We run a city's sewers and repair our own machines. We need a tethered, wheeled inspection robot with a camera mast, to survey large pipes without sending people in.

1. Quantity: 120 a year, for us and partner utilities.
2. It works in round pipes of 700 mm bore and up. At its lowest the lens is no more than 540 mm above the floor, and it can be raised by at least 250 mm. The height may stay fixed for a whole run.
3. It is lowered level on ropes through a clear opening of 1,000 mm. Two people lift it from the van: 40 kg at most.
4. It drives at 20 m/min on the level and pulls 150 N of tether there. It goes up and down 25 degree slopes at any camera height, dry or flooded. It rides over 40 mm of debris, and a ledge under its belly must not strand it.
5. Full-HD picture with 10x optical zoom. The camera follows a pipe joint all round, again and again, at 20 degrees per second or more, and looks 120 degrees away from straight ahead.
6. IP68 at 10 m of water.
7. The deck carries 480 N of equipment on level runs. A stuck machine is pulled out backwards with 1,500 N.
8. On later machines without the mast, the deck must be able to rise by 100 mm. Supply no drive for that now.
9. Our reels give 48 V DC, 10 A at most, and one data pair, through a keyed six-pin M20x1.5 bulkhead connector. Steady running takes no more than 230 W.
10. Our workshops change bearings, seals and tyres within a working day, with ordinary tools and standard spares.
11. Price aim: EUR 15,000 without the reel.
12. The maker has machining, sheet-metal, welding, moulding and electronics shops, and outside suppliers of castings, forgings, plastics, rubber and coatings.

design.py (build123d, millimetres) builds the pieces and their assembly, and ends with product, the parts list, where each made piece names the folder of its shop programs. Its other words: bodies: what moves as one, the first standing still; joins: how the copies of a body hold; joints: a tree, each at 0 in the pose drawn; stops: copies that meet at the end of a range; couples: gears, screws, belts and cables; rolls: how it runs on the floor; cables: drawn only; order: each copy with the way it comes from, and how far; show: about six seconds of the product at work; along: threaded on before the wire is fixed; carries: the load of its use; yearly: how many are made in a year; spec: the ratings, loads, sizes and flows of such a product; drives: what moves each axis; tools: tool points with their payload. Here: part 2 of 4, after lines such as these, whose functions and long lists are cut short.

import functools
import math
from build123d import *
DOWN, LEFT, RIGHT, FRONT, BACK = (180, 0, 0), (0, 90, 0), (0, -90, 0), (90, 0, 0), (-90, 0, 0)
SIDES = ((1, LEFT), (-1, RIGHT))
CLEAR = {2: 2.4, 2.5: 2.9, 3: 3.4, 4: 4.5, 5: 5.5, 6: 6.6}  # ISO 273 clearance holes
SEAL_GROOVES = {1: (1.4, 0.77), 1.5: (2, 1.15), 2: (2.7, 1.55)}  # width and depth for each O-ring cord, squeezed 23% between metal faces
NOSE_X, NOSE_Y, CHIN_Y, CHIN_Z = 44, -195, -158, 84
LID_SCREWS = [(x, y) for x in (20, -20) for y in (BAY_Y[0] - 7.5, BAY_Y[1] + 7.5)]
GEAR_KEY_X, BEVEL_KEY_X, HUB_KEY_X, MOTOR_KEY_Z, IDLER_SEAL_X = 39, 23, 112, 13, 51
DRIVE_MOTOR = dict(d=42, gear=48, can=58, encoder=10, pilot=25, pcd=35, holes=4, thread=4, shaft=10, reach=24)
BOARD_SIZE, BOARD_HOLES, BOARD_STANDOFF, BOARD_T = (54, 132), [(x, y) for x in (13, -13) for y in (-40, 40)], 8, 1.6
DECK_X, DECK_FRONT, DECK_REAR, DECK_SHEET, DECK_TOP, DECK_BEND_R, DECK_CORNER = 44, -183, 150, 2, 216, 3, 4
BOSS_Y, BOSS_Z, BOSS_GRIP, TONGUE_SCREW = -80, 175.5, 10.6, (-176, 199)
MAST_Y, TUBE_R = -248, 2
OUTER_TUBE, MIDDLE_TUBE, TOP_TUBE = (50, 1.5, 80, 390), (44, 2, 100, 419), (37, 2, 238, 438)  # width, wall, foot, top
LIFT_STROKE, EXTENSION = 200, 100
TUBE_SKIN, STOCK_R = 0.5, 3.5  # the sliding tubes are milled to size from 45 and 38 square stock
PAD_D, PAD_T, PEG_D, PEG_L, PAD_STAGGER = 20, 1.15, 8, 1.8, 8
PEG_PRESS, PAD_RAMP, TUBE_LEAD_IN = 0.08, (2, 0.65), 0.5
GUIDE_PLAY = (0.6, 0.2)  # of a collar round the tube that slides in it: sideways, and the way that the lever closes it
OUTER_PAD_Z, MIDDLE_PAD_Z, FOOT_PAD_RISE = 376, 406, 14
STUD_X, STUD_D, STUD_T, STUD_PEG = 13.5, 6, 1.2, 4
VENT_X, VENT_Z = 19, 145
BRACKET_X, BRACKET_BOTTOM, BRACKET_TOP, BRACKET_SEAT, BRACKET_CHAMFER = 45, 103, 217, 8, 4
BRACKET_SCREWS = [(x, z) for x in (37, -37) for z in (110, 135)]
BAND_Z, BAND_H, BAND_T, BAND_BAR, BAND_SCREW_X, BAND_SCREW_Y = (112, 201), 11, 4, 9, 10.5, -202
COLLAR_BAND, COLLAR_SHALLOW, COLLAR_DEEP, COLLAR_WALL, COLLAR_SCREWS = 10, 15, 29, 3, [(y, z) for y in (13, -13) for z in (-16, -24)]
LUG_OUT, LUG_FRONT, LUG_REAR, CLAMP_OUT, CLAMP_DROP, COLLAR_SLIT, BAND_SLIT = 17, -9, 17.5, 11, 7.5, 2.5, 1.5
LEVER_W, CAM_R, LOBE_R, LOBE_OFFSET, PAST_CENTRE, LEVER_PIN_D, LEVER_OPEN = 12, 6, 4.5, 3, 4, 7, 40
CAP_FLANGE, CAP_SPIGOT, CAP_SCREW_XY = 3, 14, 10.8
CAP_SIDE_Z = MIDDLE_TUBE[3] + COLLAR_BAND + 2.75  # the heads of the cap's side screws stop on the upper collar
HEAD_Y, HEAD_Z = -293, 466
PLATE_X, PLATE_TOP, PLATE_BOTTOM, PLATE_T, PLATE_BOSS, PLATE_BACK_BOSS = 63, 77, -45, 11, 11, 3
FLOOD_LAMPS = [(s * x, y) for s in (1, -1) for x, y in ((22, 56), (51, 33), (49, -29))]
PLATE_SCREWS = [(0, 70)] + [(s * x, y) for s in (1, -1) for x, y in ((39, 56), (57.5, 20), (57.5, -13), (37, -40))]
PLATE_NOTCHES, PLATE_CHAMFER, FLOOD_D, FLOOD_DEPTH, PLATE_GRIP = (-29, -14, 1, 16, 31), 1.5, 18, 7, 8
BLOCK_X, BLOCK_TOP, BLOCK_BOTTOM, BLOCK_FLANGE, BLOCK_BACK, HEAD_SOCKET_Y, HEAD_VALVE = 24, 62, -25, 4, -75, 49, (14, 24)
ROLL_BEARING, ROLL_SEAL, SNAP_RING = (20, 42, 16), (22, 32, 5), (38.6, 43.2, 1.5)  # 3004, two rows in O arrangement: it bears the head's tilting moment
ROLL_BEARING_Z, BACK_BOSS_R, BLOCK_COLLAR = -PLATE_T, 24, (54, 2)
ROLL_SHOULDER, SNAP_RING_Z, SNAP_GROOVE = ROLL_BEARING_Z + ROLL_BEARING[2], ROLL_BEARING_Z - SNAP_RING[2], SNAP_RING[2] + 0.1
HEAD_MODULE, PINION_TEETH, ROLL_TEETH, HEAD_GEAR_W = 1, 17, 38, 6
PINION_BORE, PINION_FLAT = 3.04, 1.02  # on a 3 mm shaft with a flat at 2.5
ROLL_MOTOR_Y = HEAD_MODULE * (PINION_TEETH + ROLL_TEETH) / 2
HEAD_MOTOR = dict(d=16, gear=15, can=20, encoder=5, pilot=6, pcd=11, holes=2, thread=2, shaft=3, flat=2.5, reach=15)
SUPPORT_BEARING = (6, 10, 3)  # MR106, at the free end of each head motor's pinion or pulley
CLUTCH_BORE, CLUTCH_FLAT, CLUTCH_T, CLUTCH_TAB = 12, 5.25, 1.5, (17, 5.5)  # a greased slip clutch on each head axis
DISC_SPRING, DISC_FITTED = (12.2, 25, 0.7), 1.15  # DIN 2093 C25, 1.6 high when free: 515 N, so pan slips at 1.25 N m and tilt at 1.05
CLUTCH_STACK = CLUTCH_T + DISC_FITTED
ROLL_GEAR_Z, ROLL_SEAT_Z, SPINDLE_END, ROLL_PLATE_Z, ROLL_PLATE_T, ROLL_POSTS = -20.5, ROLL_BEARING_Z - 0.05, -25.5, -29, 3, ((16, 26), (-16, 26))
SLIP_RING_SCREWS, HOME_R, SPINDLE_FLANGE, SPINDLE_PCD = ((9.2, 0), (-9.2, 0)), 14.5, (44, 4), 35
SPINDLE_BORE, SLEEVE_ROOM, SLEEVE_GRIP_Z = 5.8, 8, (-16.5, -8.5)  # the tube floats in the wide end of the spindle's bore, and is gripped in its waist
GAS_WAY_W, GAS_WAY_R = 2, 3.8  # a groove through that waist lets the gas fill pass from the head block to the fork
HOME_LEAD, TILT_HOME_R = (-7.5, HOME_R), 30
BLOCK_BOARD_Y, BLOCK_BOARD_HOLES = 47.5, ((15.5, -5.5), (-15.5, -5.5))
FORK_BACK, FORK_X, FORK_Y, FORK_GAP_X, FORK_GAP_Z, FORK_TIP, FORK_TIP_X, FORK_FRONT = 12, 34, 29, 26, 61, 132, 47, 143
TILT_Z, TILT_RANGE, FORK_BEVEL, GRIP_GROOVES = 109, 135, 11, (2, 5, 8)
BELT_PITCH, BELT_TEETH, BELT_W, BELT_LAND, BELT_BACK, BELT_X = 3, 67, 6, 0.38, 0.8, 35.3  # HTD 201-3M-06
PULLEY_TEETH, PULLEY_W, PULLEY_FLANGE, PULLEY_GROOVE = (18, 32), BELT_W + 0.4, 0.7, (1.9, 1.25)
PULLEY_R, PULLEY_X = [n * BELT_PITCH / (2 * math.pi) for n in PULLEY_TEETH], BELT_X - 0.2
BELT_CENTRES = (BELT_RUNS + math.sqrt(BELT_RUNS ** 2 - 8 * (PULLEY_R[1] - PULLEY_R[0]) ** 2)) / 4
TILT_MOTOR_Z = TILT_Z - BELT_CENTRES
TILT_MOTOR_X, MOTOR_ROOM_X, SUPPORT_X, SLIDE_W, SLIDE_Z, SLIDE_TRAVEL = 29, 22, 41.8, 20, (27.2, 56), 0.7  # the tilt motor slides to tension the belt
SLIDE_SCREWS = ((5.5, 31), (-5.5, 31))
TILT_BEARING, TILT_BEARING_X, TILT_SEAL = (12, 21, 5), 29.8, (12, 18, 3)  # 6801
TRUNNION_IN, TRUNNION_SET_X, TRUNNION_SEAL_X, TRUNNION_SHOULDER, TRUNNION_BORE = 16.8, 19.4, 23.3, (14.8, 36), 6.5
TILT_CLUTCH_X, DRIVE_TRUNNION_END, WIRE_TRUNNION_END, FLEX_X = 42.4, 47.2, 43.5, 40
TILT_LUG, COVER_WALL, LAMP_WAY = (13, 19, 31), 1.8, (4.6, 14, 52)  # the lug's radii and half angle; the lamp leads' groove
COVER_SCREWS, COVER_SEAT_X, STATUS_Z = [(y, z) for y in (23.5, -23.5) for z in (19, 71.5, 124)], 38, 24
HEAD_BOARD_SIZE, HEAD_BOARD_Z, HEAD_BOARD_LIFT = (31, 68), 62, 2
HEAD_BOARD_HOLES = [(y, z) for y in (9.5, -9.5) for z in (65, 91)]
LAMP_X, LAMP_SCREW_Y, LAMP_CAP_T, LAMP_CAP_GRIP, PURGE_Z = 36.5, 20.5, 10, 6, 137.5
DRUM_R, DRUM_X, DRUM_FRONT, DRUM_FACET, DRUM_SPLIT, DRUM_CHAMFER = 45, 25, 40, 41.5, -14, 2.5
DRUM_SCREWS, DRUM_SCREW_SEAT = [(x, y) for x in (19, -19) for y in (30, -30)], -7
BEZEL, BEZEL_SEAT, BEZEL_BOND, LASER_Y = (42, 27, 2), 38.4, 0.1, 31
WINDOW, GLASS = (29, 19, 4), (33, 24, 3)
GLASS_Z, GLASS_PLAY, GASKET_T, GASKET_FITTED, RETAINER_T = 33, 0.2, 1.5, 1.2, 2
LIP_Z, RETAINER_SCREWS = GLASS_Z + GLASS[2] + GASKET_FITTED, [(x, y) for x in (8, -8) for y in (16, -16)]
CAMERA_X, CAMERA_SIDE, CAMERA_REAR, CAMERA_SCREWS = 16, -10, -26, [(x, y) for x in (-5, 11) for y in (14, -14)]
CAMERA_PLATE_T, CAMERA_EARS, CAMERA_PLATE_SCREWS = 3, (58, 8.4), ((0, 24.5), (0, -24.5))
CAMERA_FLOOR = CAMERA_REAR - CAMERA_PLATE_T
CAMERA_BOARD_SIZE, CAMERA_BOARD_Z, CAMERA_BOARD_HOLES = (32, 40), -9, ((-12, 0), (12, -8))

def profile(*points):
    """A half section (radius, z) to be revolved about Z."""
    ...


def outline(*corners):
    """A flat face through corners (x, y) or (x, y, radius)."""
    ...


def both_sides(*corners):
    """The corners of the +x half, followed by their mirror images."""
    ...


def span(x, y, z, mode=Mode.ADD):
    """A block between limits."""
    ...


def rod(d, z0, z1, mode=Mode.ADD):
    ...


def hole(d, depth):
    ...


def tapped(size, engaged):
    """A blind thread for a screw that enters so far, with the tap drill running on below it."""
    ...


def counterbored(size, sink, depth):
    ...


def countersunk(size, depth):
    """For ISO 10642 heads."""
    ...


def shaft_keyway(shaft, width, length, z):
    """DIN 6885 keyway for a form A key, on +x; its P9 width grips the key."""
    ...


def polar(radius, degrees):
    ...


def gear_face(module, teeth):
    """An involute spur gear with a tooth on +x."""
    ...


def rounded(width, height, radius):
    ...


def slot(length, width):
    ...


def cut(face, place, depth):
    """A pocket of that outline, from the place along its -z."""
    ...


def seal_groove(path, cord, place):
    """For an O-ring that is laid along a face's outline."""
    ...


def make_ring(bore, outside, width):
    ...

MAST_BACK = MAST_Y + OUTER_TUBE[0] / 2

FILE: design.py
def make_mast_bracket():
    shoulder, tongue, rib = MAST_BACK + 7, DECK_FRONT + 14, MAST_BACK + 0.4
    bevel = BRACKET_X - OUTER_TUBE[0] / 2 - BAND_T
    plan = outline(*both_sides((BRACKET_X, NOSE_Y), (BRACKET_X, shoulder + bevel), (BRACKET_X - bevel, shoulder), (24.5, shoulder), (24.5, rib), (20, rib), (20, shoulder)))
    face = Location((0, MAST_BACK, 0), FRONT)
    with BuildPart() as bracket:
        extrude(Pos(0, 0, BRACKET_BOTTOM) * plan, amount=BRACKET_TOP - BRACKET_BOTTOM)
        inner, under = DECK_X - DECK_SHEET - 0.1, DECK_TOP - DECK_SHEET - 0.1
        extrude(Location((0, DECK_FRONT, 0), FRONT) * outline(*both_sides((inner, 193), (BRACKET_X, 200), (BRACKET_X, BRACKET_TOP))), amount=DECK_FRONT - NOSE_Y)
        extrude(Location((0, tongue, 0), FRONT) * outline(*both_sides((inner, 193), (inner, under, 4))), amount=tongue - NOSE_Y)  # enters the platform
        for s in (1, -1):
            cut(outline((s * (BRACKET_X - BRACKET_CHAMFER), BRACKET_TOP), (s * BRACKET_X, BRACKET_TOP), (s * BRACKET_X, BRACKET_TOP - BRACKET_CHAMFER)), face, DECK_FRONT - MAST_BACK)
        for z in BAND_Z:
            span((-BRACKET_X, BRACKET_X), (MAST_BACK, MAST_BACK + BAND_BAR), (z - 0.1, z + BAND_H + 0.1), Mode.SUBTRACT)
        for x, z in BRACKET_SCREWS:
            low = z < BAND_Z[0]
            cut(rounded(30, 19 + 10 * low, 4.5), face * Pos(math.copysign(abs(x) + 7, x), z + (-7.5 if low else 1.5)), NOSE_Y - BRACKET_SEAT - MAST_BACK)
            with Locations(Location((x, NOSE_Y - BRACKET_SEAT, z), FRONT)):
                hole(CLEAR[5], BRACKET_SEAT)
        with Locations([Location((s * BAND_SCREW_X, tongue, z + BAND_H / 2), BACK) for s in (1, -1) for z in BAND_Z]):
            counterbored(5, tongue - BAND_SCREW_Y, tongue - MAST_BACK)
        with Locations([(x, y, BRACKET_TOP) for x, y in LID_SCREWS if y < 0]):
            hole(4.5, BRACKET_TOP - 193)  # a key reaches the lid's front screws
        with Locations([Location((s * inner, *TONGUE_SCREW), way) for s, way in SIDES]):
            tapped(4, 10)
    return bracket.part


def make_mast_band():
    """A slit collar round the tube, with a bar at the back that is screwed to the bracket."""
    half = OUTER_TUBE[0] / 2
    back = half + BAND_BAR
    with BuildPart() as band:
        extrude(outline(*both_sides((half + BAND_T, -half - BAND_T, 4), (half + BAND_T, back, 1))), amount=BAND_H)
        cut(rounded(2 * half + 0.1, 2 * half + 0.4, TUBE_R + 0.05), Pos(0, 0, BAND_H), BAND_H)
        with Locations([Location((s * BAND_SCREW_X, back, BAND_H / 2), BACK) for s in (1, -1)]):
            hole(5, BAND_BAR)
        span((half - TUBE_R - BAND_SLIT, half - TUBE_R), (half - 1, back), (0, BAND_H), Mode.SUBTRACT)
        with Locations(Location((half + BAND_T, half + BAND_BAR / 2, BAND_H / 2), LEFT)):
            hole(CLEAR[4], BAND_T + TUBE_R)
            tapped(4, 12)
    return band.part


def on_faces(half, z, stagger=0):
    """The middles of a tube's rear, front, left and right faces, looking outward."""
    return [Location((0, half, z), BACK), Location((0, -half, z), FRONT), Location((half, 0, z - stagger), LEFT), Location((-half, 0, z - stagger), RIGHT)]


def mouth_pads(tube, z):
    """Pads inside a tube's mouth; their pegs look outward through its wall."""
    return on_faces(tube[0] / 2 - tube[1], z, PAD_STAGGER)


def foot_pads(tube):
    """Pads outside a tube's foot; their pegs look inward."""
    return [place * Rot(180, 0, 0) for place in on_faces(tube[0] / 2, tube[2] + FOOT_PAD_RISE)]


def stop_studs(tube, outer, travel):
    """Studs on a tube's rear and front faces, that meet the collar of the tube round it at the end of its travel."""
    return [Pos(s * STUD_X, 0) * place * Rot(180, 0, 0) for s, place in zip((1, -1), on_faces(tube[0] / 2, outer[3] - travel - STUD_D / 2))]


def plug_half(tube):
    """Half the width of what goes into a tube as it is drawn."""
    return tube[0] / 2 - tube[1] - 0.2


OUTER_PADS, MIDDLE_MOUTH_PADS = mouth_pads(OUTER_TUBE, OUTER_PAD_Z), mouth_pads(MIDDLE_TUBE, MIDDLE_PAD_Z)
MIDDLE_FOOT_PADS, TOP_PADS = foot_pads(MIDDLE_TUBE), foot_pads(TOP_TUBE)
MIDDLE_STUDS, TOP_STUDS = stop_studs(MIDDLE_TUBE, OUTER_TUBE, LIFT_STROKE), stop_studs(TOP_TUBE, MIDDLE_TUBE, EXTENSION)


def tube_holes(tube):
    """(Place on the outside, diameter) of each hole in a mast tube."""
    width, wall, foot, top = tube
    half = width / 2
    mouth = lambda pads: [(place * Pos(0, 0, wall), PEG_D) for place in pads]
    pegs = lambda places, d: [(place * Rot(180, 0, 0), d) for place in places]
    collar = lambda sides: [(Location((s * half, y, top + COLLAR_BAND + z), way), 3.1) for s, way in sides for y, z in COLLAR_SCREWS]
    if tube == OUTER_TUBE:
        return mouth(OUTER_PADS) + collar(SIDES[1:]) + [(Location((s * VENT_X, -half, VENT_Z), FRONT), 3.5) for s in (1, -1)]
    if tube == MIDDLE_TUBE:
        return mouth(MIDDLE_MOUTH_PADS) + pegs(MIDDLE_FOOT_PADS, PEG_D) + pegs(MIDDLE_STUDS, STUD_PEG) + collar(SIDES)
    return pegs(TOP_PADS, PEG_D) + pegs(TOP_STUDS, STUD_PEG) + [(place, CLEAR[3]) for k, place in enumerate(on_faces(half, CAP_SIDE_Z)) if k != 1]


def tube_stock(tube):
    """Width, wall and corner radius as extruded."""
    return (*tube[:2], TUBE_R) if tube == OUTER_TUBE else (tube[0] + 2 * TUBE_SKIN, tube[1] + TUBE_SKIN, STOCK_R)


def mast_tube(tube):
    """About the mast's axis, at its height above the floor."""
    width, wall, foot, top = tube
    stock, stock_wall, corner = tube_stock(tube)
    with BuildPart() as body:
        with BuildSketch(Plane.XY.offset(foot)):
            RectangleRounded(stock, stock, corner)
            Rectangle(width, width, mode=Mode.INTERSECT)
            RectangleRounded(width - 2 * wall, width - 2 * wall, corner - stock_wall, mode=Mode.SUBTRACT)
        extrude(amount=top - foot)
        if tube != OUTER_TUBE:  # it is pushed up past the pads of the tube round it
            with Locations([place * Rot(0, 0, 90 * (k > 1)) for k, place in enumerate(on_faces(width / 2, top))]):
                Box(width, TUBE_LEAD_IN * math.sqrt(2), TUBE_LEAD_IN * math.sqrt(2), rotation=(45, 0, 0), mode=Mode.SUBTRACT)
        for place, d in tube_holes(tube):
            with Locations(place):
                hole(d, wall)
    return body.part


def make_outer_tube():
    return mast_tube(OUTER_TUBE)


def make_middle_tube():
    return mast_tube(MIDDLE_TUBE)


def make_top_tube():
    return mast_tube(TOP_TUBE)


def make_guide_pad():
    """Its peg is pressed into the tube's wall through a shim, and the ramp round its face leads the other tube in."""
    r, peg, (run, rise) = PAD_D / 2, (PEG_D + PEG_PRESS) / 2, PAD_RAMP
    with BuildPart() as pad:
        revolve(profile((0, -PAD_T), (r - run, -PAD_T), (r, rise - PAD_T), (r, 0), (peg, 0), (peg, PEG_L - 0.3), (peg - 0.3, PEG_L), (0, PEG_L)), Axis.Z)
    return pad.part


def make_stop_stud():
    peg = STUD_PEG / 2 - 0.05
    with BuildPart() as stud:
        revolve(profile((0, -STUD_T), (STUD_D / 2, -STUD_T), (STUD_D / 2, 0), (peg, 0), (peg, 1.6), (peg - 0.3, 1.9), (0, 1.9)), Axis.Z)
    return stud.part


def collar_half(tube):
    return tube[0] / 2 + COLLAR_WALL


def collar(tube, guided, s, fit):
    """Its top lies on z = 0. The deep side is fixed to the tube; the slit side, toward s, closes on the tube that slides in it."""
    half, middle = collar_half(tube), (LUG_FRONT + LUG_REAR) / 2
    plan = outline((-s * half, -half, 3), (s * half, -half, 3), (s * half, LUG_FRONT, 3.2), (s * (half + LUG_OUT), LUG_FRONT, 3), (s * (half + LUG_OUT), LUG_REAR, 3),
                   (s * half, LUG_REAR, 3.2), (s * half, half, 0.5), (-s * half, half, 3))
    step = outline((s * 60, -COLLAR_SHALLOW), (-s * 1, -COLLAR_SHALLOW, 6.5), (-s * 14, -COLLAR_DEEP - 1), (s * 60, -COLLAR_DEEP - 1))
    with BuildPart() as body:
        extrude(plan, amount=-COLLAR_DEEP)
        cut(step, Location((0, -half, 0), FRONT), 2 * half)
        cut(rounded(guided[0] + GUIDE_PLAY[0], guided[0] + GUIDE_PLAY[1], TUBE_R + 0.05), Pos(), COLLAR_BAND)
        cut(rounded(tube[0] + fit, tube[0] + fit, TUBE_R + 0.1), Pos(0, 0, -COLLAR_BAND), COLLAR_DEEP)
        cut(rounded(tube[0] - 18 + fit, tube[0] + 1.4, TUBE_R + 0.1), Pos(s * 9, 0, -COLLAR_BAND), COLLAR_DEEP)  # room for the slit side to close
        span((0, s * 60), (middle - COLLAR_SLIT / 2, middle + COLLAR_SLIT / 2), (-COLLAR_DEEP, 0), Mode.SUBTRACT)
        with Locations(Location((s * (half + CLAMP_OUT), LUG_REAR, -CLAMP_DROP), BACK)):
            hole(CLEAR[4], LUG_REAR - LUG_FRONT)
        with Locations([Location((-s * half, y, z), RIGHT if s > 0 else LEFT) for y, z in COLLAR_SCREWS]):
            hole(3, COLLAR_WALL)
    return body.part


def make_lower_collar():
    return collar(OUTER_TUBE, MIDDLE_TUBE, 1, 0.4)


def make_upper_collar():
    return collar(MIDDLE_TUBE, TOP_TUBE, -1, 0.2)


def make_cam_lever():
    """About its pin, shut: x is rearward and y is up. The lobe stands just past its high point; hanging open, it has let go by 0.6."""
    lobe, flank = 180 - PAST_CENTRE, math.degrees(math.acos((CAM_R - LOBE_R) / LOBE_OFFSET))
    centre = Vector(polar(LOBE_OFFSET, lobe))
    flanks = outline(*[polar(CAM_R, lobe + s * flank) for s in (1, -1)], *[tuple(centre + Vector(polar(LOBE_R, lobe + s * flank)))[:2] for s in (-1, 1)])
    with BuildPart() as lever:
        with BuildSketch() as side:
            with BuildLine():
                ThreePointArc((5, -1), (-7, -26), (-33, -39))
                Polyline((-33, -39), (-55, -38), (-44, -23), (-32, -33.5))
                ThreePointArc((-32, -33.5), (-10, -22), (-1.5, -1))
                Line((-1.5, -1), (5, -1))
            make_face()
            for corner, radius in (((-55, -38), 1.5), ((-44, -23), 2), ((-32, -33.5), 4)):
                fillet(side.vertices().sort_by_distance((*corner, 0))[0], radius)
            Circle(CAM_R)
            with Locations(centre):
                Circle(LOBE_R)
            add(flanks)
            fillet(side.vertices().sort_by_distance((-2.1, -5.6, 0))[0], 2.2)
            Circle(LEVER_PIN_D / 2, mode=Mode.SUBTRACT)
            add(outline((-50.5, -36.2, 1.6), (-34.5, -36.6, 1.6), (-43.6, -26.6, 1.6)), mode=Mode.SUBTRACT)
        extrude(amount=LEVER_W / 2, both=True)
        span((-10, 10), (-2.03, 10), (-2.25, 2.25), Mode.SUBTRACT)  # the rod stops on its floor when shut
    return lever.part


def make_lever_pin():
    """Its long end slides on the collar's side, so that the lever can't swivel about the rod."""
    r, half, tail = LEVER_PIN_D / 2 - 0.03, LEVER_W / 2, 0.1 - CLAMP_OUT
    with BuildPart() as pin:
        revolve(profile((0, tail), (r - 0.3, tail), (r, tail + 0.3), (r, half - 0.3), (r - 0.3, half), (0, half)), Axis.Z)
        with Locations(Location((r, 0, 0), LEFT)):
            hole(4, 2 * r)
    return pin.part


def make_clamp_knob():
    with BuildPart() as knob:
        revolve(profile((2, 0), (6, 0), (6.5, 0.5), (6.5, 8), (4.5, 10), (2, 10)), Axis.Z)
    return knob.part


def make_mast_cap():
    """Its shoulder lies on z = 0."""
    half = plug_half(TOP_TUBE)
    with BuildPart() as cap:
        extrude(rounded(TOP_TUBE[0], TOP_TUBE[0], TUBE_R), amount=CAP_FLANGE)
        extrude(rounded(2 * half, 2 * half, 2), amount=-CAP_SPIGOT)
        with Locations(Location((0, 0, -CAP_SPIGOT), DOWN)):
            hole(14, CAP_SPIGOT + CAP_FLANGE)
            with GridLocations(2 * CAP_SCREW_XY, 2 * CAP_SCREW_XY, 2, 2):
                counterbored(4, 3, CAP_SPIGOT + CAP_FLANGE)
        with Locations([place for k, place in enumerate(on_faces(half, CAP_SIDE_Z - TOP_TUBE[3])) if k != 1]):
            hole(3, half - 6)
    return cap.part


# Head

def lamp_plate_outline():
    return outline(*both_sides((27, PLATE_TOP, 8), (PLATE_X, 45, 8), (PLATE_X, PLATE_BOTTOM, 12), (32, PLATE_BOTTOM, 4), (32, -35, 4.5)))


def block_room(bottom):
    """The room in the head block, from that height up."""
    top = BLOCK_TOP - 3
    return Pos(0, (top + bottom) / 2) * rounded(2 * BLOCK_X - 6, top - bottom, 8.5)


def block_seal_path():
    """Outside the lamps and their wire ways, inside the screws."""
    return outline(*both_sides((32.3, 66.3, 10.3), (32.3, 54, 4), (45.8, 43.3, 4), (61, 43.3, 10), (61, 26.5, 6), (54.3, 22.5, 3), (54.3, -15.5, 3), (59.6, -21, 8),
                               (59.6, -39.6, 10.3), (42.5, -39.6, 6), (35, -31.5, 6)))


BACK_POSTS = [*ROLL_POSTS, *((x, BLOCK_BOARD_Y + y) for x, y in BLOCK_BOARD_HOLES)]


def support_seat():
    hole(SUPPORT_BEARING[1] - 0.01, SUPPORT_BEARING[2])
    Cone(SUPPORT_BEARING[1] / 2 - 0.1, SUPPORT_BEARING[1] / 2 + 0.3, 0.4, align=(Align.CENTER, Align.CENTER, Align.MAX), mode=Mode.SUBTRACT)


def make_lamp_plate():
    back, rear = -PLATE_T, -PLATE_T - PLATE_BACK_BOSS
    with BuildPart() as plate:
        extrude(lamp_plate_outline(), amount=-PLATE_T)
        chamfer(plate.edges().group_by(Axis.Z)[-1], PLATE_CHAMFER)
        with Locations([(s * (PLATE_X + 2.1), y) for s in (1, -1) for y in PLATE_NOTCHES]):
            hole(6.2, PLATE_T)
        extrude(slot(90, 58), amount=PLATE_BOSS)
        fillet(plate.edges().filter_by(Plane.XY).filter_by(lambda e: abs(e.center().Z) < 0.01 and abs(e.center().X) < 46 and abs(e.center().Y) < 30), 5)
        with BuildSketch(Plane.XY.offset(rear)):  # round the spindle's and the pinion's bearings
            Circle(BACK_BOSS_R)
            with Locations((0, ROLL_MOTOR_Y)):
                Circle(7.5)
            x, y = polar(1, math.degrees(math.asin((BACK_BOSS_R - 7.5) / ROLL_MOTOR_Y)))
            add(outline(*both_sides((BACK_BOSS_R * x, BACK_BOSS_R * y), (7.5 * x, ROLL_MOTOR_Y + 7.5 * y))))
        extrude(amount=PLATE_BACK_BOSS)
        with Locations(Location((0, ROLL_MOTOR_Y, rear), DOWN)):
            support_seat()
            hole(8, SUPPORT_BEARING[2] + 0.5)
        rod(29, rear, PLATE_BOSS, Mode.SUBTRACT)  # the bearing goes in from behind and the seal from the front, each to its shoulder
        rod(SNAP_RING[1], ROLL_BEARING_Z - SNAP_GROOVE, ROLL_BEARING_Z, Mode.SUBTRACT)
        for mouth, d, depth in ((Location((0, 0, rear), DOWN), ROLL_BEARING[1], ROLL_SHOULDER - rear), (Pos(0, 0, PLATE_BOSS), *ROLL_SEAL[1:])):
            with Locations(mouth):
                hole(d, depth)
                Cone(d / 2, d / 2 + 0.4, 0.4, align=(Align.CENTER, Align.CENTER, Align.MAX), mode=Mode.SUBTRACT)
        with Locations(FLOOD_LAMPS):
            hole(15, PLATE_T)
            rod(FLOOD_D, back, back + FLOOD_DEPTH + 0.5, Mode.SUBTRACT)
            with Locations((0, 0, -1.25)):
                Cone(7.5, 10, 2.5, mode=Mode.SUBTRACT)
        with BuildSketch(Plane.XY.offset(back)):  # wire ways
            for side in (FLOOD_LAMPS[:3], FLOOD_LAMPS[3:]):
                for a, b in zip(side, side[1:]):
                    SlotCenterPoint(((a[0] + b[0]) / 2, (a[1] + b[1]) / 2), b, 4.5)
        extrude(amount=4, mode=Mode.SUBTRACT)
        with Locations(PLATE_SCREWS):
            counterbored(3, PLATE_T - PLATE_GRIP, PLATE_T)
        with Locations([Location((x, y, back), DOWN) for x, y in BACK_POSTS]):
            tapped(3, 6)
    return plate.part


def make_head_block():
    """Closes the lamp plate from behind, and houses the roll drive."""
    face = -PLATE_T
    with BuildPart() as block:
        extrude(Pos(0, 0, face) * lamp_plate_outline(), amount=-BLOCK_FLANGE)
        body = outline(*both_sides((BLOCK_X, BLOCK_BOTTOM, 3), (BLOCK_X, BLOCK_TOP, 10)))
        extrude(Pos(0, 0, face) * body, amount=BLOCK_BACK - face)
        chamfer(block.edges().group_by(Axis.Z)[0], 2.5)
        with BuildSketch(Plane.XY.offset(face)) as ring:  # over the boss of the roll bearing
            add(body)
            Circle(BLOCK_COLLAR[0] / 2)
            fillet([v for v in ring.vertices() if abs(math.hypot(v.X, v.Y) - BLOCK_COLLAR[0] / 2) < 0.01 and abs(v.Y) > 1], 10)
        extrude(amount=-BLOCK_FLANGE - BLOCK_COLLAR[1])
        rod(2 * BACK_BOSS_R + 0.6, face, face - PLATE_BACK_BOSS - 0.3, Mode.SUBTRACT)
        cut(block_room(BLOCK_BOTTOM + 3), Pos(0, 0, face), face - ROLL_PLATE_Z - 4)
        cut(block_room(-12.5), Pos(0, 0, face), face - BLOCK_BACK - 5)
        with Locations([(x, y, face) for x, y in PLATE_SCREWS]):
            hole(3, BLOCK_FLANGE)
        seal_groove(block_seal_path(), 1, Pos(0, 0, face))
        with Locations(Location((0, HEAD_SOCKET_Y, BLOCK_BACK), DOWN)):
            hole(16, 5)  # M16x1.5 for the M12 socket
        with Locations(Location((*HEAD_VALVE, BLOCK_BACK), DOWN)):
            hole(8, 5)  # M8 for the head's fill valve
        with Locations(Location((0, BLOCK_BOTTOM, HEAD_Y - MAST_Y), FRONT)), GridLocations(2 * CAP_SCREW_XY, 2 * CAP_SCREW_XY, 2, 2):
            tapped(4, 6)
    return block.part


def make_block_board():
    with BuildPart() as board:
        extrude(outline(*both_sides((19.5, -9.5, 2), (19.5, 10, 7))), amount=BOARD_T)
        with Locations([(x, y, BOARD_T) for x, y in BLOCK_BOARD_HOLES]):
            hole(3.2, BOARD_T)
    return board.part


def make_roll_spindle():
    flange, journal, seat, land, groove = SPINDLE_FLANGE[0] / 2 - 0.03, ROLL_BEARING[0] / 2 + 0.005, CLUTCH_BORE / 2 - 0.015, ROLL_SEAL[0] / 2, CLUTCH_BORE / 2 - 0.25
    shoulder, clip, top, bore, room = ROLL_SHOULDER, ROLL_GEAR_Z - CLUTCH_STACK, FORK_BACK + SPINDLE_FLANGE[1], SPINDLE_BORE / 2, SLEEVE_ROOM / 2
    near, far, cone = *SLEEVE_GRIP_Z, 0.6 * (room - bore)
    with BuildPart() as spindle:
        revolve(profile((room, SPINDLE_END), (seat - 0.3, SPINDLE_END), (seat, SPINDLE_END + 0.3), (seat, clip - 1), (groove, clip - 1), (groove, clip + 0.3), (seat, clip + 0.3),
                        (seat, ROLL_SEAT_Z), (journal - 0.4, ROLL_SEAT_Z), (journal, ROLL_SEAT_Z + 0.4), (journal, shoulder), (land - 0.3, shoulder), (land, shoulder + 0.7),
                        (land, FORK_BACK), (flange, FORK_BACK), (flange, top - 0.4), (flange - 0.4, top), (room, top),
                        (room, far + cone), (bore, far), (bore, near), (room, near - cone)), Axis.Z)
        span((0, GAS_WAY_R), (-GAS_WAY_W / 2, GAS_WAY_W / 2), (SPINDLE_END, top), Mode.SUBTRACT)
        span((-CLUTCH_BORE, -CLUTCH_FLAT), (-5, 5), (SPINDLE_END, ROLL_GEAR_Z + 0.3), Mode.SUBTRACT)
        with Locations(Location((0, 0, FORK_BACK), DOWN)), PolarLocations(SPINDLE_PCD / 2, 4, 45):
            countersunk(3, SPINDLE_FLANGE[1])
    return spindle.part


def make_clutch_plate():
    """Keyed by the shaft's flat. Its tab carries the home magnet on the pan axis, and meets the cover's lug on the tilt axis."""
    with BuildPart() as plate:
        with BuildSketch():
            Circle(DISC_SPRING[1] / 2)
            add(Pos(CLUTCH_TAB[0] / 2, 0) * rounded(*CLUTCH_TAB, 2))
            with BuildSketch(mode=Mode.SUBTRACT):
                Circle(CLUTCH_BORE / 2 + 0.05)
                with Locations((0, -CLUTCH_FLAT - 0.05)):
                    Rectangle(CLUTCH_BORE, 2, align=(Align.CENTER, Align.MAX), mode=Mode.SUBTRACT)
            with Locations((HOME_R - 0.5, 0)):
                Circle(1.55, mode=Mode.SUBTRACT)
        extrude(amount=CLUTCH_T)
    return plate.part


def make_roll_gear():
    """Free on the spindle, and pressed between its shoulder and the clutch plate."""
    length, bore = ROLL_SEAT_Z - ROLL_GEAR_Z, CLUTCH_BORE / 2
    with BuildPart() as gear:
        extrude(gear_face(HEAD_MODULE, ROLL_TEETH), amount=HEAD_GEAR_W)
        rod(23, 0, length)
        revolve(profile((0, 0), (bore, 0), (bore, length - 0.3), (bore + 0.3, length), (0, length)), Axis.Z, mode=Mode.SUBTRACT)
    return gear.part


def journal_and_bore(shoulder):
    """What a head motor's pinion or pulley has on its axis: the support bearing's journal above a shoulder, and the bore for the shaft with its flat."""
    r, top = SUPPORT_BEARING[0] / 2 - 0.01, shoulder + SUPPORT_BEARING[2]
    revolve(profile((0, 0), (3.6, 0), (3.6, shoulder), (r, shoulder), (r, top - 0.3), (r - 0.3, top), (0, top)), Axis.Z)
    rod(PINION_BORE, 0, top, Mode.SUBTRACT)
    span((PINION_FLAT, 2), (-1.6, 1.6), (0, top))


def make_head_pinion():
    with BuildPart() as pinion:
        extrude(gear_face(HEAD_MODULE, PINION_TEETH), amount=HEAD_GEAR_W)
        journal_and_bore(-PLATE_T - PLATE_BACK_BOSS - ROLL_GEAR_Z)
    return pinion.part


def belt_teeth(k, z, start):
    """The toothed part of a pulley, from a height; its first groove lies at an angle."""
    r, (width, depth) = PULLEY_R[k] - BELT_LAND, PULLEY_GROOVE
    with BuildSketch() as teeth:
        Circle(r)
        with PolarLocations(r, PULLEY_TEETH[k], start):
            SlotOverall(2 * depth + 0.002, width, mode=Mode.SUBTRACT)
    extrude(Pos(0, 0, z) * teeth.sketch, amount=PULLEY_W, dir=(0, 0, 1))


def make_motor_pulley():
    with BuildPart() as pulley:
        rod(20, 0, PULLEY_FLANGE)
        belt_teeth(0, PULLEY_FLANGE, 0)
        journal_and_bore(SUPPORT_X - PULLEY_X + PULLEY_FLANGE)
    return pulley.part


def make_tilt_pulley():
    """Free on the trunnion, and pressed between its shoulder and the clutch plate."""
    length, seat, bore = TILT_CLUTCH_X - PULLEY_X, TRUNNION_SHOULDER[1] - PULLEY_X, CLUTCH_BORE / 2
    with BuildPart() as pulley:
        belt_teeth(1, 0, 180 / PULLEY_TEETH[1])
        rod(33, PULLEY_W, PULLEY_W + PULLEY_FLANGE)
        rod(20, 0, length)
        revolve(profile((0, 0), (8, 0), (8, seat), (bore + 0.3, seat), (bore, seat + 0.3), (bore, length), (0, length)), Axis.Z, mode=Mode.SUBTRACT)
    return pulley.part


def slide_slots(z, width, depth):
    """For the two screws that lock the tilt motor. The origin lies on the motor's axis, and y runs forward."""
    for x, along in SLIDE_SCREWS:
        cut(slot(width + 2 * SLIDE_TRAVEL, width), Location((x, along - TILT_MOTOR_Z, z), (0, 0, 90)), depth)


def make_tilt_motor_plate():
    with BuildPart() as plate:
        extrude(Pos(0, sum(SLIDE_Z) / 2 - TILT_MOTOR_Z) * rounded(SLIDE_W, SLIDE_Z[1] - SLIDE_Z[0], 3), amount=ROLL_PLATE_T)
        slide_slots(ROLL_PLATE_T, CLEAR[3], ROLL_PLATE_T)
        with Locations((0, 0, ROLL_PLATE_T)):
            hole(HEAD_MOTOR["pilot"] + 0.1, ROLL_PLATE_T)
            with Locations(motor_holes(HEAD_MOTOR)):
                hole(CLEAR[2], ROLL_PLATE_T)
    return plate.part


def make_pulley_bracket():
    """Stands on the tilt motor's plate, and reaches over the belt to the pulley's journal."""
    rear, under = SLIDE_Z[0] - TILT_MOTOR_Z, SUPPORT_X - TILT_MOTOR_X - ROLL_PLATE_T
    top = under + SUPPORT_BEARING[2]
    with BuildPart() as bracket:
        extrude(outline(*both_sides((SLIDE_W / 2, rear, 3), (SLIDE_W / 2, 8, 7))), amount=top)
        span((-SLIDE_W, SLIDE_W), (-10.4, 10), (0, under), Mode.SUBTRACT)
        slide_slots(top, CLEAR[3], top)
        for x, along in SLIDE_SCREWS:
            cut(rounded(6.2, 20, 2.2), Pos(x, along - TILT_MOTOR_Z - 6.3, top), SUPPORT_BEARING[2])
        with Locations((0, 0, top)):
            support_seat()
    return bracket.part


def make_roll_motor_plate():
    with BuildPart() as plate:
        with BuildSketch():
            add(outline(*both_sides((13, -11, 4), (20, 14, 4), (20, 37, 4))))
            Circle(SLEEVE_ROOM / 2 + 0.5, mode=Mode.SUBTRACT)
            with Locations((0, ROLL_MOTOR_Y)):
                Circle(HEAD_MOTOR["pilot"] / 2 + 0.05, mode=Mode.SUBTRACT)
                with PolarLocations(HEAD_MOTOR["pcd"] / 2, 2):
                    Circle(CLEAR[2] / 2, mode=Mode.SUBTRACT)
            with Locations(ROLL_POSTS):
                Circle(CLEAR[3] / 2, mode=Mode.SUBTRACT)
            with Locations(SLIP_RING_SCREWS):
                Circle(1.25, mode=Mode.SUBTRACT)
            with Locations(HOME_LEAD):
                Circle(2, mode=Mode.SUBTRACT)  # the home switch's lead
        extrude(amount=ROLL_PLATE_T)
    return plate.part


def fork_tip_outline(s=1):
    """A cheek's end, seen from the front."""
    return outline(*[(s * x, y) for x, y in ((FORK_GAP_X, -FORK_Y), (FORK_TIP_X - FORK_BEVEL, -FORK_Y), (FORK_TIP_X, FORK_BEVEL - FORK_Y),
                                             (FORK_TIP_X, FORK_Y - FORK_BEVEL), (FORK_TIP_X - FORK_BEVEL, FORK_Y), (FORK_GAP_X, FORK_Y))])

def make_fork():
    left, right = Plane.YZ.offset(FORK_X).location, Plane.ZY.offset(FORK_X).location
    cheek = FORK_X - FORK_GAP_X
    with BuildPart() as fork:
        span((-FORK_X, FORK_X), (-FORK_Y, FORK_Y), (FORK_BACK, FORK_TIP))
        for s in (1, -1):
            extrude(Pos(0, 0, FORK_TIP) * fork_tip_outline(s), amount=FORK_FRONT - FORK_TIP)
        cut(rounded(2 * FORK_GAP_X, 200, 6.2), Location((0, FORK_Y, FORK_GAP_Z + 100), BACK), 2 * FORK_Y)  # flat floor behind the drum
        cut(rounded(31, 36, 7.5), right * Pos(41.5, 0), FORK_X + MOTOR_ROOM_X)  # motor room
        with Locations(Location((0, 0, FORK_BACK), DOWN)):
            hole(*SPINDLE_FLANGE)
            hole(20.8, SPINDLE_FLANGE[1] + 1.15)  # O-ring seat
            hole(9, 15)
            with Locations((0, 0, -SPINDLE_FLANGE[1])), PolarLocations(SPINDLE_PCD / 2, 4, 45):
                tapped(3, 6)
        cut(rounded(SLIDE_W + 0.3, SLIDE_Z[1] - SLIDE_Z[0] + 2 * SLIDE_TRAVEL, 3.05), left * Pos(0, sum(SLIDE_Z) / 2), FORK_X - TILT_MOTOR_X)  # guides the tilt motor's plate
        with Locations(left * Pos(0, TILT_MOTOR_Z)):
            hole(HEAD_MOTOR["d"] + 2, FORK_X - MOTOR_ROOM_X)
        with Locations([left * Pos(y, z) for y, z in SLIDE_SCREWS]):
            hole(3, FORK_X - MOTOR_ROOM_X)
        with Locations(left * Pos(*LAMP_WAY[1:])):
            hole(LAMP_WAY[0], FORK_X - MOTOR_ROOM_X)
        with Locations(right * Pos(TILT_Z - TILT_HOME_R, 0)):
            hole(5.5, cheek - 1)  # the tilt's home switch
        with Locations([right * Pos(z, y) for y, z in HEAD_BOARD_HOLES]):
            tapped(2.5, 4.4)
        for s, way in SIDES:
            with Locations(Location((s * FORK_X, 0, TILT_Z), way)):
                hole(15, cheek)
                for d, mouth, floor in ((TILT_BEARING[1] - 0.01, FORK_X, TILT_BEARING_X), (TILT_SEAL[1], TILT_BEARING_X, TILT_BEARING_X - TILT_SEAL[2])):
                    with Locations((0, 0, mouth - FORK_X)):
                        hole(d, mouth - floor)
                        Cone(d / 2, d / 2 + 0.3, 0.3, align=(Align.CENTER, Align.CENTER, Align.MAX), mode=Mode.SUBTRACT)
            for y, z in COVER_SCREWS:
                with Locations(Location((s * FORK_X, y, z), way)):
                    if z > FORK_GAP_Z:
                        hole(3, cheek)
                    else:
                        tapped(3, 6)
            width, y, start = LAMP_WAY
            cut(slot(FORK_TIP - 10 - start + width, width), Location((s * FORK_X, y, (FORK_TIP - 10 + start) / 2), way), 5.5)  # the lamp's lead with its plug
            cut(rounded(12, 31, 3.2), Pos(s * (LAMP_X - 1.5), 0, FORK_FRONT), 3)
            with Locations((s * (FORK_X - 3.4), 13, FORK_FRONT)):
                hole(4.4, 23)
            with Locations([(s * LAMP_X, y, FORK_FRONT) for y in (LAMP_SCREW_Y, -LAMP_SCREW_Y)]):
                tapped(3, 6)
            with Locations(Location((s * FORK_TIP_X, 0, PURGE_Z), way)):
                hole(4, 6)
                hole(3.3, 9)
            with Locations((s * (LAMP_X + 2), 0, FORK_FRONT)):
                hole(2.5, FORK_FRONT - PURGE_Z)  # gas way to the purge screw
            for z in (FORK_TIP + k for k in GRIP_GROOVES):  # grip grooves on the bevels
                for t in (1, -1):
                    with Locations(Location((s * (FORK_TIP_X - FORK_BEVEL / 2), t * (FORK_Y - FORK_BEVEL / 2), z + 0.5), (0, 0, 45 * s * t))):
                        Box(1.6, 30, 1, mode=Mode.SUBTRACT)
    return fork.part


def cover_room(grow=0.0):
    """In a side cover's coordinates: x along the fork from its back, y across it."""
    return Pos(60.5, 0) * rounded(109 + 2 * grow, 35 + 2 * grow, 8 + grow)


def cover_seal_path():
    return cover_room(2.3)


def make_fork_cover():
    """Its joint face lies on z = 0."""
    length, t = FORK_TIP - FORK_BACK - 0.3, FORK_TIP_X - FORK_X
    section = outline(*both_sides((FORK_Y, 0), (FORK_Y, t - FORK_BEVEL), (FORK_Y - FORK_BEVEL, t)))
    with BuildPart() as cover:
        extrude(Plane.YZ * section, amount=length)
        extrude(Pos(length - 24, 0, t) * rounded(42, 28, 7), amount=2)
        chamfer(cover.edges().group_by(Axis.Z)[-1], 1.5)
        extrude(cover_room(), amount=t - COVER_WALL, mode=Mode.SUBTRACT)
        seal_groove(cover_seal_path(), 1.5, Rot(DOWN))
        with Locations((TILT_Z - FORK_BACK, 0)):
            rod(20, 0, t + 0.6, Mode.SUBTRACT)
        inner, outer, half = TILT_LUG
        with BuildSketch(Plane.XY.offset(t - COVER_WALL)), Locations((TILT_Z - FORK_BACK, 0)):  # stops the clutch plate's tab 2 degrees past each end
            Circle(outer)
            Circle(inner, mode=Mode.SUBTRACT)
            add(outline((0, 0), polar(2 * outer, 180 - half), polar(2 * outer, 180 + half)), mode=Mode.INTERSECT)
        extrude(amount=TILT_CLUTCH_X + 0.2 - FORK_TIP_X + COVER_WALL)
        with Locations([(z - FORK_BACK, y, t) for y, z in COVER_SCREWS]):
            counterbored(3, FORK_TIP_X - COVER_SEAT_X, t)
        with Locations((STATUS_Z - FORK_BACK, 0, t)):
            hole(5.1, 3)
    return cover.part


def cap_seal_path():
    return Pos(LAMP_X, 0) * rounded(18.2, 34, 4)


def make_lamp_cap():
    with BuildPart() as cap:
        extrude(fork_tip_outline(), amount=LAMP_CAP_T)
        chamfer(cap.edges().group_by(Axis.Z)[-1], 2)
        with BuildSketch(Plane.XY.offset(LAMP_CAP_T)), Locations((LAMP_X, 0)):
            SlotOverall(27, 13, rotation=90)
        extrude(amount=-LAMP_CAP_T, mode=Mode.SUBTRACT)
        extrude(Pos(LAMP_X, 0) * Rot(0, 0, 90) * slot(29.5, 15.5), amount=LAMP_CAP_T - 1.5, mode=Mode.SUBTRACT)
        seal_groove(cap_seal_path(), 1, Rot(DOWN))
        with Locations([(LAMP_X, s * LAMP_SCREW_Y, LAMP_CAP_T) for s in (1, -1)]):
            counterbored(3, LAMP_CAP_T - LAMP_CAP_GRIP, LAMP_CAP_T)
        with Locations([Location((FORK_GAP_X + 5, s * FORK_Y, LAMP_CAP_T / 2 - 0.5), way) for s, way in ((1, BACK), (-1, FRONT))]):
            hole(5, 1.5)  # for a pin spanner's tips, to lift the cap off its seal
    return cap.part


def trunnion(bore, outer_end, up):
    """Along z, with z = 0 on the fork's middle plane. It slides through bearing and seal into the drum, over an O-ring, and a set screw's point holds it."""
    slide, seat, (collar_d, collar) = TILT_BEARING[0] / 2 - 0.01, TILT_BEARING[0] / 2 + 0.005, TRUNNION_SHOULDER
    (width, depth), shoulder = SEAL_GROOVES[1], TILT_BEARING_X + TILT_BEARING[2]
    groove = [(slide - depth * deep, TRUNNION_SEAL_X + s * width / 2) for s, deep in ((-1, 0), (-1, 1), (1, 1), (1, 0))]
    with BuildPart() as pin:
        revolve(profile((bore / 2, TRUNNION_IN), (slide - 0.4, TRUNNION_IN), (slide, TRUNNION_IN + 0.8), *groove, (slide, TILT_BEARING_X - 0.3), (seat, TILT_BEARING_X), (seat, shoulder),
                        (collar_d / 2, shoulder), (collar_d / 2, collar), (slide, collar), *outer_end, (bore / 2, outer_end[-1][1])), Axis.Z)
        with Locations(Location((0, up * TILT_BEARING[0] / 2, TRUNNION_SET_X), BACK if up > 0 else FRONT)):
            Cone(0, 1.5, 1.5, align=(Align.CENTER, Align.CENTER, Align.MAX), mode=Mode.SUBTRACT)
    return pin.part


def make_drive_trunnion():
    r, groove, clip, end = CLUTCH_BORE / 2 - 0.01, CLUTCH_BORE / 2 - 0.25, TILT_CLUTCH_X + CLUTCH_STACK, DRIVE_TRUNNION_END
    with BuildPart() as pin:
        add(trunnion(0, [(r, clip - 0.3), (groove, clip - 0.3), (groove, clip + 1), (r, clip + 1), (r, end - 0.3), (r - 0.3, end)], -1))
        span((-5, 5), (-CLUTCH_BORE, -CLUTCH_FLAT), (TILT_CLUTCH_X - 0.3, end), Mode.SUBTRACT)
    return pin.part


def make_wire_trunnion():
    """The camera's flat cable leaves its bore by the slot, and is coiled round its end."""
    r, end = TILT_BEARING[0] / 2 - 0.01, WIRE_TRUNNION_END
    with BuildPart() as pin:
        add(trunnion(TRUNNION_BORE, [(r, end - 0.3), (r - 0.3, end)], 1))
        cut(slot(2 * (end - FLEX_X + 3.6), 1.6), Location((0, r, end), BACK) * Rot(0, 0, 90), r)
    return pin.part


@functools.cache
def drum_blank():
    """The camera drum about the tilt axis (x), looking along z."""
    with BuildPart() as drum:
        with BuildSketch(Plane.YZ):
            Circle(DRUM_R)
            for distance, angle in ((DRUM_FRONT, 90), (DRUM_FACET, 45), (DRUM_FACET, 135)):
                with PolarLocations(distance + 10, 1, angle):
                    Rectangle(20, 80, mode=Mode.SUBTRACT)
        extrude(amount=DRUM_X, both=True)
        chamfer(drum.edges().filter_by(Axis.X, reverse=True), DRUM_CHAMFER)
    return drum.part


def drum_room(play=0.0):
    """The camera's plate is located in the back; the housing is wider, and the glass passes through it."""
    return rounded(2 * CAMERA_X + play, 48, 6.2)


def drum_seal_path():
    left, right = CAMERA_X + 2.6, -CAMERA_X - 2.6
    return outline((left, 22, 8), (0, 40, 5.8), (right, 22, 8), (right, -22, 8), (0, -40, 5.8), (left, -22, 8))


def make_camera_housing():
    with BuildPart() as housing:
        add(drum_blank())
        split(bisect_by=Plane.XY.offset(DRUM_SPLIT))
        front, behind = Pos(0, 0, DRUM_FRONT), Location((0, 0, DRUM_SPLIT), DOWN)
        cut(drum_room(GLASS[0] + GLASS_PLAY - 2 * CAMERA_X), behind, GLASS_Z - DRUM_SPLIT)
        cut(rounded(GLASS[0] + GLASS_PLAY, GLASS[1] + GLASS_PLAY, 6.2), behind, LIP_Z - DRUM_SPLIT)  # the gas presses the glass onto its gasket and this lip
        with Locations([Location((x, y, GLASS_Z), DOWN) for x, y in RETAINER_SCREWS]):
            tapped(2, 4)
        cut(rounded(BEZEL[0] + 2 * BEZEL_BOND, BEZEL[1] + 2 * BEZEL_BOND, 5.6), front, DRUM_FRONT - BEZEL_SEAT)
        cut(rounded(*WINDOW), front, DRUM_FRONT - GLASS_Z)
        with Locations([(0, s * LASER_Y, DRUM_FRONT) for s in (1, -1)]):
            hole(6.1, DRUM_FRONT - DRUM_SPLIT)
        with Locations([Location((s * DRUM_X, 0, 0), way) for s, way in SIDES]):
            hole(TILT_BEARING[0], 10)
            Cone(TILT_BEARING[0] / 2, TILT_BEARING[0] / 2 + 0.4, 0.4, align=(Align.CENTER, Align.CENTER, Align.MAX), mode=Mode.SUBTRACT)
        with Locations([Location((s * TRUNNION_SET_X, DRUM_R, 0), BACK) for s in (1, -1)]):  # the trunnions' set screws
            hole(4.2, DRUM_R - 15)
            hole(4, DRUM_R - 5)
        with Locations([(x, y, DRUM_FRONT) for x, y in DRUM_SCREWS]):
            counterbored(3, DRUM_FRONT - DRUM_SCREW_SEAT, DRUM_FRONT - DRUM_SPLIT)
    return housing.part


def make_camera_back():
    face = DRUM_SPLIT
    with BuildPart() as back:
        add(drum_blank())
        split(bisect_by=Plane.XY.offset(face), keep=Keep.BOTTOM)
        cut(drum_room(), Pos(0, 0, face), face - CAMERA_FLOOR)
        cut(slot(*CAMERA_EARS), Location((0, 0, face), (0, 0, 90)), face - CAMERA_FLOOR)
        cut(slot(2 * LASER_Y + 7, 7), Location((0, 0, face), (0, 0, 90)), 3)
        seal_groove(drum_seal_path(), 1.5, Pos(0, 0, face))
        with Locations([(x, y, CAMERA_FLOOR) for x, y in CAMERA_PLATE_SCREWS]):
            tapped(2.5, 5)  # blind: no screw passes the pressure wall
        with Locations(Location((-DRUM_X, 0, -TILT_HOME_R), RIGHT)):
            hole(3.1, 2)  # home magnet
        with Locations([(x, y, face) for x, y in DRUM_SCREWS]):
            tapped(3, 5)
    return back.part


def make_camera_plate():
    """Screwed to the camera's rear face, and by its ears to the floor of the drum's back."""
    with BuildPart() as plate:
        with BuildSketch():
            RectangleRounded(2 * CAMERA_X - 0.4, 47.6, 6)
            SlotOverall(CAMERA_EARS[0] - 0.6, CAMERA_EARS[1] - 0.6, rotation=90)
            with Locations(CAMERA_PLATE_SCREWS):
                Circle(CLEAR[2.5] / 2, mode=Mode.SUBTRACT)
        extrude(amount=CAMERA_PLATE_T)
        with Locations([Location((x, y, 0), DOWN) for x, y in CAMERA_SCREWS]):
            countersunk(3, CAMERA_PLATE_T)
    return plate.part


def make_camera_board():
    """Lies on the camera's right side: x runs forward, y up."""
    with BuildPart() as board:
        extrude(rounded(*CAMERA_BOARD_SIZE, 2), amount=BOARD_T)
        with Locations([(x, y, BOARD_T) for x, y in CAMERA_BOARD_HOLES]):
            hole(2.2, BOARD_T)
    return board.part


def make_window_gasket():
    """As cut; it is squeezed by a fifth when the retainer lies on the housing."""
    with BuildPart() as gasket:
        extrude(rounded(*GLASS[:2], 6.1), amount=GASKET_T)
        cut(rounded(*WINDOW), Pos(0, 0, GASKET_T), GASKET_T)
    return gasket.part


def make_window_retainer():
    """Holds the glass on its gasket, and bears the water's pressure if the gas is lost."""
    with BuildPart() as retainer:
        with BuildSketch():
            RectangleRounded(GLASS[0] - 0.4, 40, 6)
            RectangleRounded(WINDOW[0] - 2, WINDOW[1] + 2, WINDOW[2], mode=Mode.SUBTRACT)
            with Locations(RETAINER_SCREWS):
                Circle(CLEAR[2] / 2, mode=Mode.SUBTRACT)
        extrude(amount=RETAINER_T)
    return retainer.part


def make_window_bezel():
    """A shade in front of the housing's lip; it neither holds nor seals the glass."""
    with BuildPart() as bezel:
        extrude(rounded(*BEZEL[:2], 5.5), amount=BEZEL[2])
        cut(rounded(*WINDOW), Pos(0, 0, BEZEL[2]), BEZEL[2])
        chamfer(bezel.faces().sort_by(Axis.Z)[-1].inner_wires()[0].edges(), BEZEL[2] - 0.3)
    return bezel.part


def make_laser_window():
    with BuildPart() as window:
        extrude(rounded(26, 28, 2), amount=1.5)
    return window.part


def make_head_board():
    """x runs along the fork from the board's middle, y up."""
    with BuildPart() as board:
        extrude(rounded(*HEAD_BOARD_SIZE[::-1], 2), amount=BOARD_T)
        with Locations([(z - HEAD_BOARD_Z, y, BOARD_T) for y, z in HEAD_BOARD_HOLES]):
            hole(2.7, BOARD_T)
    return board.part



def make_screw(standard, d, length):
    """ISO 4762 cap, ISO 7380 button, ISO 10642 countersunk, ISO 4026 flat and ISO 4027 pointed set screws, and threaded rod."""
    flat, rise = (d / 8, 3 * d / 8) if standard == "ISO4027" else (0.39 * d, 0.12 * d)
    tip = [(0, -length), (flat, -length), (d / 2, rise - length)]
    key = {2: 1.5, 2.5: 2, 3: 2.5, 4: 3, 5: 4, 6: 5, 8: 6}[d]
    with BuildPart() as screw:
        if standard == "ISO4762":
            r, top = {2: 3.8, 2.5: 4.5, 3: 5.5, 4: 7, 5: 8.5, 6: 10, 8: 13}[d] / 2, d
            revolve(profile(*tip, (d / 2, 0), (r, 0), (r, 0.9 * d), (r - 0.1 * d, d), (0, d)), Axis.Z)
        elif standard == "ISO7380":
            top, key = 0.55 * d, {3: 2, 4: 2.5, 5: 3}[d]
            revolve(profile(*tip, (d / 2, 0), (0.95 * d, 0), (0.95 * d, 0.08 * d), (0.8 * d, 0.3 * d), (0.45 * d, top), (0, top)), Axis.Z)
        elif standard == "ISO10642":
            top, key = 0, 2
            revolve(profile(*tip, (d / 2, -0.62 * d), (1.12 * d, 0), (0, 0)), Axis.Z)
        else:
            top, key = 0, d / 2
            revolve(profile(*tip, (d / 2, 0), (0, 0)), Axis.Z)
        if standard != "ROD":
            with BuildSketch(Plane.XY.offset(top)):
                RegularPolygon(key / 2, 6, major_radius=False)
            extrude(amount=-0.42 * d, mode=Mode.SUBTRACT)
    return screw.part


def make_nut():
    """ISO 4032 M4."""
    with BuildPart() as nut:
        with BuildSketch():
            RegularPolygon(3.5, 6, major_radius=False)
            Circle(2, mode=Mode.SUBTRACT)
        extrude(amount=3.2)
    return nut.part


def make_clinch_nut():
    """M3."""
    with BuildPart() as nut:
        revolve(profile((1.5, -0.9), (2.1, -0.9), (2.1, 0), (3.15, 0), (3.15, 1.5), (1.5, 1.5)), Axis.Z)
    return nut.part


def make_cable_bush(hole_d, length, bore):
    """Its collar stands on the wall at z = 0."""
    r = hole_d / 2
    with BuildPart() as bush:
        revolve(profile((bore / 2, -length), (r + 0.1, -length), (r + 0.1, 0), (r + 0.5, 0), (r + 0.5, 1), (bore / 2 + 0.5, 1), (bore / 2, 0.5)), Axis.Z)
    return bush.part


def make_dowel(d, length):
    with BuildPart() as pin:
        rod(d, 0, length)
        chamfer(pin.edges().filter_by(GeomType.CIRCLE), 0.1 * d)
    return pin.part


def make_race(bore, outside, width):
    with BuildPart() as race:
        add(make_ring(bore, outside, width))
        chamfer(race.edges().filter_by(GeomType.CIRCLE), 0.25)
    return race.part


def make_inner_ring(bore, outside, width):
    return make_race(bore, bore + 0.32 * (outside - bore), width)


def make_outer_ring(bore, outside, width):
    return make_race(bore + 0.32 * (outside - bore) + 0.06, outside, width)


def make_lip_seal(bore, outside, width):
    """Two lips back to back: the water presses one on, and the gas fill the other."""
    r, wall = bore / 2, (outside - bore) / 2
    half = [(1, 0), (0.75, 0), (0.75, 0.4), (0.4, 0.4), (0.35, 0.15), (0, 0.15), (0, 0.3)]
    with BuildPart() as seal:
        revolve(profile(*[(r + a * wall, b * width) for a, b in [*half, (0.15, 0.5), *((a, 1 - b) for a, b in reversed(half))]]), Axis.Z)
    return seal.part


def make_o_ring(bore, cord):
    with BuildPart() as ring:
        Torus((bore + cord) / 2, cord / 2)
    return ring.part


def make_laid_o_ring(face, cord):
    """Along a face's outline, in the middle of a groove that is cut down from z = 0."""
    path = Pos(0, 0, -SEAL_GROOVES[cord][1] / 2) * face.outer_wire()
    with BuildPart() as ring:
        with BuildSketch(Plane(path @ 0, z_dir=path % 0)):
            Circle(cord / 2)
        sweep(path=path)
    return ring.part


def make_disc_spring():
    """As fitted."""
    bore, outside, t = DISC_SPRING
    with BuildPart() as disc:
        revolve(profile((outside / 2, 0), (outside / 2, t), (bore / 2, DISC_FITTED), (bore / 2, DISC_FITTED - t)), Axis.Z)
    return disc.part


def belt_point(along, out):
    """So far along the pitch line from behind the motor's pulley, and so far outside it. The tilt pulley lies on +x."""
    length = BELT_PITCH * BELT_TEETH
    side, along = (1, along % length) if along % length < length / 2 else (-1, -along % length)
    lean = math.asin((PULLEY_R[1] - PULLEY_R[0]) / BELT_CENTRES)
    wrap, run = PULLEY_R[0] * (math.pi / 2 - lean), BELT_CENTRES * math.cos(lean)
    if along < wrap + run:
        x, y = polar(PULLEY_R[0] + out, 180 - math.degrees(min(along, wrap) / PULLEY_R[0]))
        return x + max(along - wrap, 0) * math.cos(lean), side * (y + max(along - wrap, 0) * math.sin(lean))
    x, y = polar(PULLEY_R[1] + out, 90 + math.degrees(lean - (along - wrap - run) / PULLEY_R[1]))
    return BELT_CENTRES + x, side * y


def make_tilt_belt():
    half = [(0.35, 1.15), (0.65, 0.94), (0.85, 0.55), (0.92, 0)]
    tooth = [(-u, depth) for u, depth in reversed(half)] + half
    with BuildPart() as belt:
        with BuildSketch():
            x, y = polar(1, 90 + math.degrees(math.asin((PULLEY_R[1] - PULLEY_R[0]) / BELT_CENTRES)))
            backs = [(centre, r + BELT_BACK) for centre, r in zip((0, BELT_CENTRES), PULLEY_R)]
            for centre, r in backs:
                with Locations((centre, 0)):
                    Circle(r)
            add(outline(*[(centre + r * x, r * y) for centre, r in backs], *[(centre + r * x, -r * y) for centre, r in reversed(backs)]))
            add(outline(*[belt_point(k * BELT_PITCH + u, -BELT_LAND - depth) for k in range(BELT_TEETH) for u, depth in tooth]), mode=Mode.SUBTRACT)
        extrude(amount=BELT_W)
    return belt.part


def make_snap_ring():
    with BuildPart() as ring:
        add(make_ring(*SNAP_RING))
        span((-3, 3), (0, SNAP_RING[1]), (0, SNAP_RING[2]), Mode.SUBTRACT)
    return ring.part


def make_circlip(groove, lug, band):
    """DIN 471, 1 mm thick, as it sits on the groove's floor."""
    r = groove / 2
    with BuildPart() as ring:
        with BuildSketch():
            with Locations((0, 0.2 * band)):
                Circle(r + 0.8 * band)
            with Locations((0, -0.6 * r)):
                Rectangle(9, r + lug, align=(Align.CENTER, Align.MAX))
            Circle(r + lug, mode=Mode.INTERSECT)
            Circle(r, mode=Mode.SUBTRACT)
            Rectangle(2.6, 2 * r + lug, align=(Align.CENTER, Align.MAX), mode=Mode.SUBTRACT)
            with Locations([(s * 2.9, -r - lug / 2 + 0.7) for s in (1, -1)]):
                Circle(0.75, mode=Mode.SUBTRACT)
        extrude(amount=1)
    return ring.part


def make_key(width, length):
    with BuildPart() as key:
        extrude(slot(length, width), amount=width)
    return key.part


def make_standoff(length):
    """M3, hexagon 5.5, with a stud 6 long."""
    with BuildPart() as post:
        with BuildSketch():
            RegularPolygon(2.75, 6, major_radius=False)
        extrude(amount=length)
        rod(3, -6, 0)
        rod(3, length - 6, length, Mode.SUBTRACT)
    return post.part


def motor_holes(size):
    return [polar(size["pcd"] / 2, 360 * k / size["holes"] + 45 * (size is DRIVE_MOTOR)) for k in range(size["holes"])]


def make_gear_motor(size):
    """Gearbox, motor and encoder behind the face at z = 0."""
    r, bore, gear, end = size["d"] / 2, size["shaft"] / 2 + 0.1, -size["gear"], -size["gear"] - size["can"]
    with BuildPart() as motor:
        revolve(profile((bore + 1, -6), (bore + 1, -4), (bore, -4), (bore, 2), (size["pilot"] / 2, 2), (size["pilot"] / 2, 0), (r - 0.4, 0), (r, -0.4), (r, gear), (r - 0.6, gear),
                        (r - 0.6, gear - 1), (r - 0.1, gear - 1), (r - 0.1, end), (0.9 * r, end), (0.9 * r, end - size["encoder"]), (0, end - size["encoder"]), (0, -6)), Axis.Z)
        with Locations(motor_holes(size)):
            hole(size["thread"], 2 * size["thread"] + 1)
    return motor.part


def make_motor_shaft(size):
    d = size["shaft"]
    with BuildPart() as shaft:
        rod(d, -5.8, size["reach"])
        rod(d + 2, -5.8, -4.1)
        chamfer(shaft.edges().group_by(Axis.Z)[-1], 0.05 * d)
        if size is DRIVE_MOTOR:
            shaft_keyway(d, 3, 16, MOTOR_KEY_Z)
        else:
            span((size["flat"] - d / 2, d), (-d, d), (4.5, size["reach"]), Mode.SUBTRACT)
    return shaft.part


def make_case(length, width, height):
    """A potted sensor or module, standing on z = 0."""
    with BuildPart() as case:
        extrude(rounded(length, width, min(width, length) / 8), amount=height)
    return case.part


def make_fitting(thread, depth, across, hexagon, neck, height):
    """A valve or bulkhead connector that screws into the face at z = 0."""
    with BuildPart() as fitting:
        with BuildSketch():
            RegularPolygon(across / 2, 6, major_radius=False)
        extrude(amount=hexagon)
        rod(thread, -depth, 0)
        rod(neck, hexagon, height)
        chamfer(fitting.edges().group_by(Axis.Z)[-1], neck / 12)
    return fitting.part


def make_tether_connector():
    with BuildPart() as connector:
        add(make_fitting(20, 12, 24, 6, 22, 22))
        rod(17, 10, 22, Mode.SUBTRACT)
        span((-1, 1), (7, 9), (10, 20))
        with Locations([(0, 0)] + [polar(4.5, 72 * k + 90) for k in range(5)]):
            rod(1.6, 10, 18)
    return connector.part


def make_rear_camera():
    with BuildPart() as camera:
        add(make_fitting(16, 12, 24, 5, 23, 16))
        with Locations((0, 0, 16)):
            hole(7, 1.5)
            with PolarLocations(6.5, 8):
                hole(3, 0.8)
    return camera.part
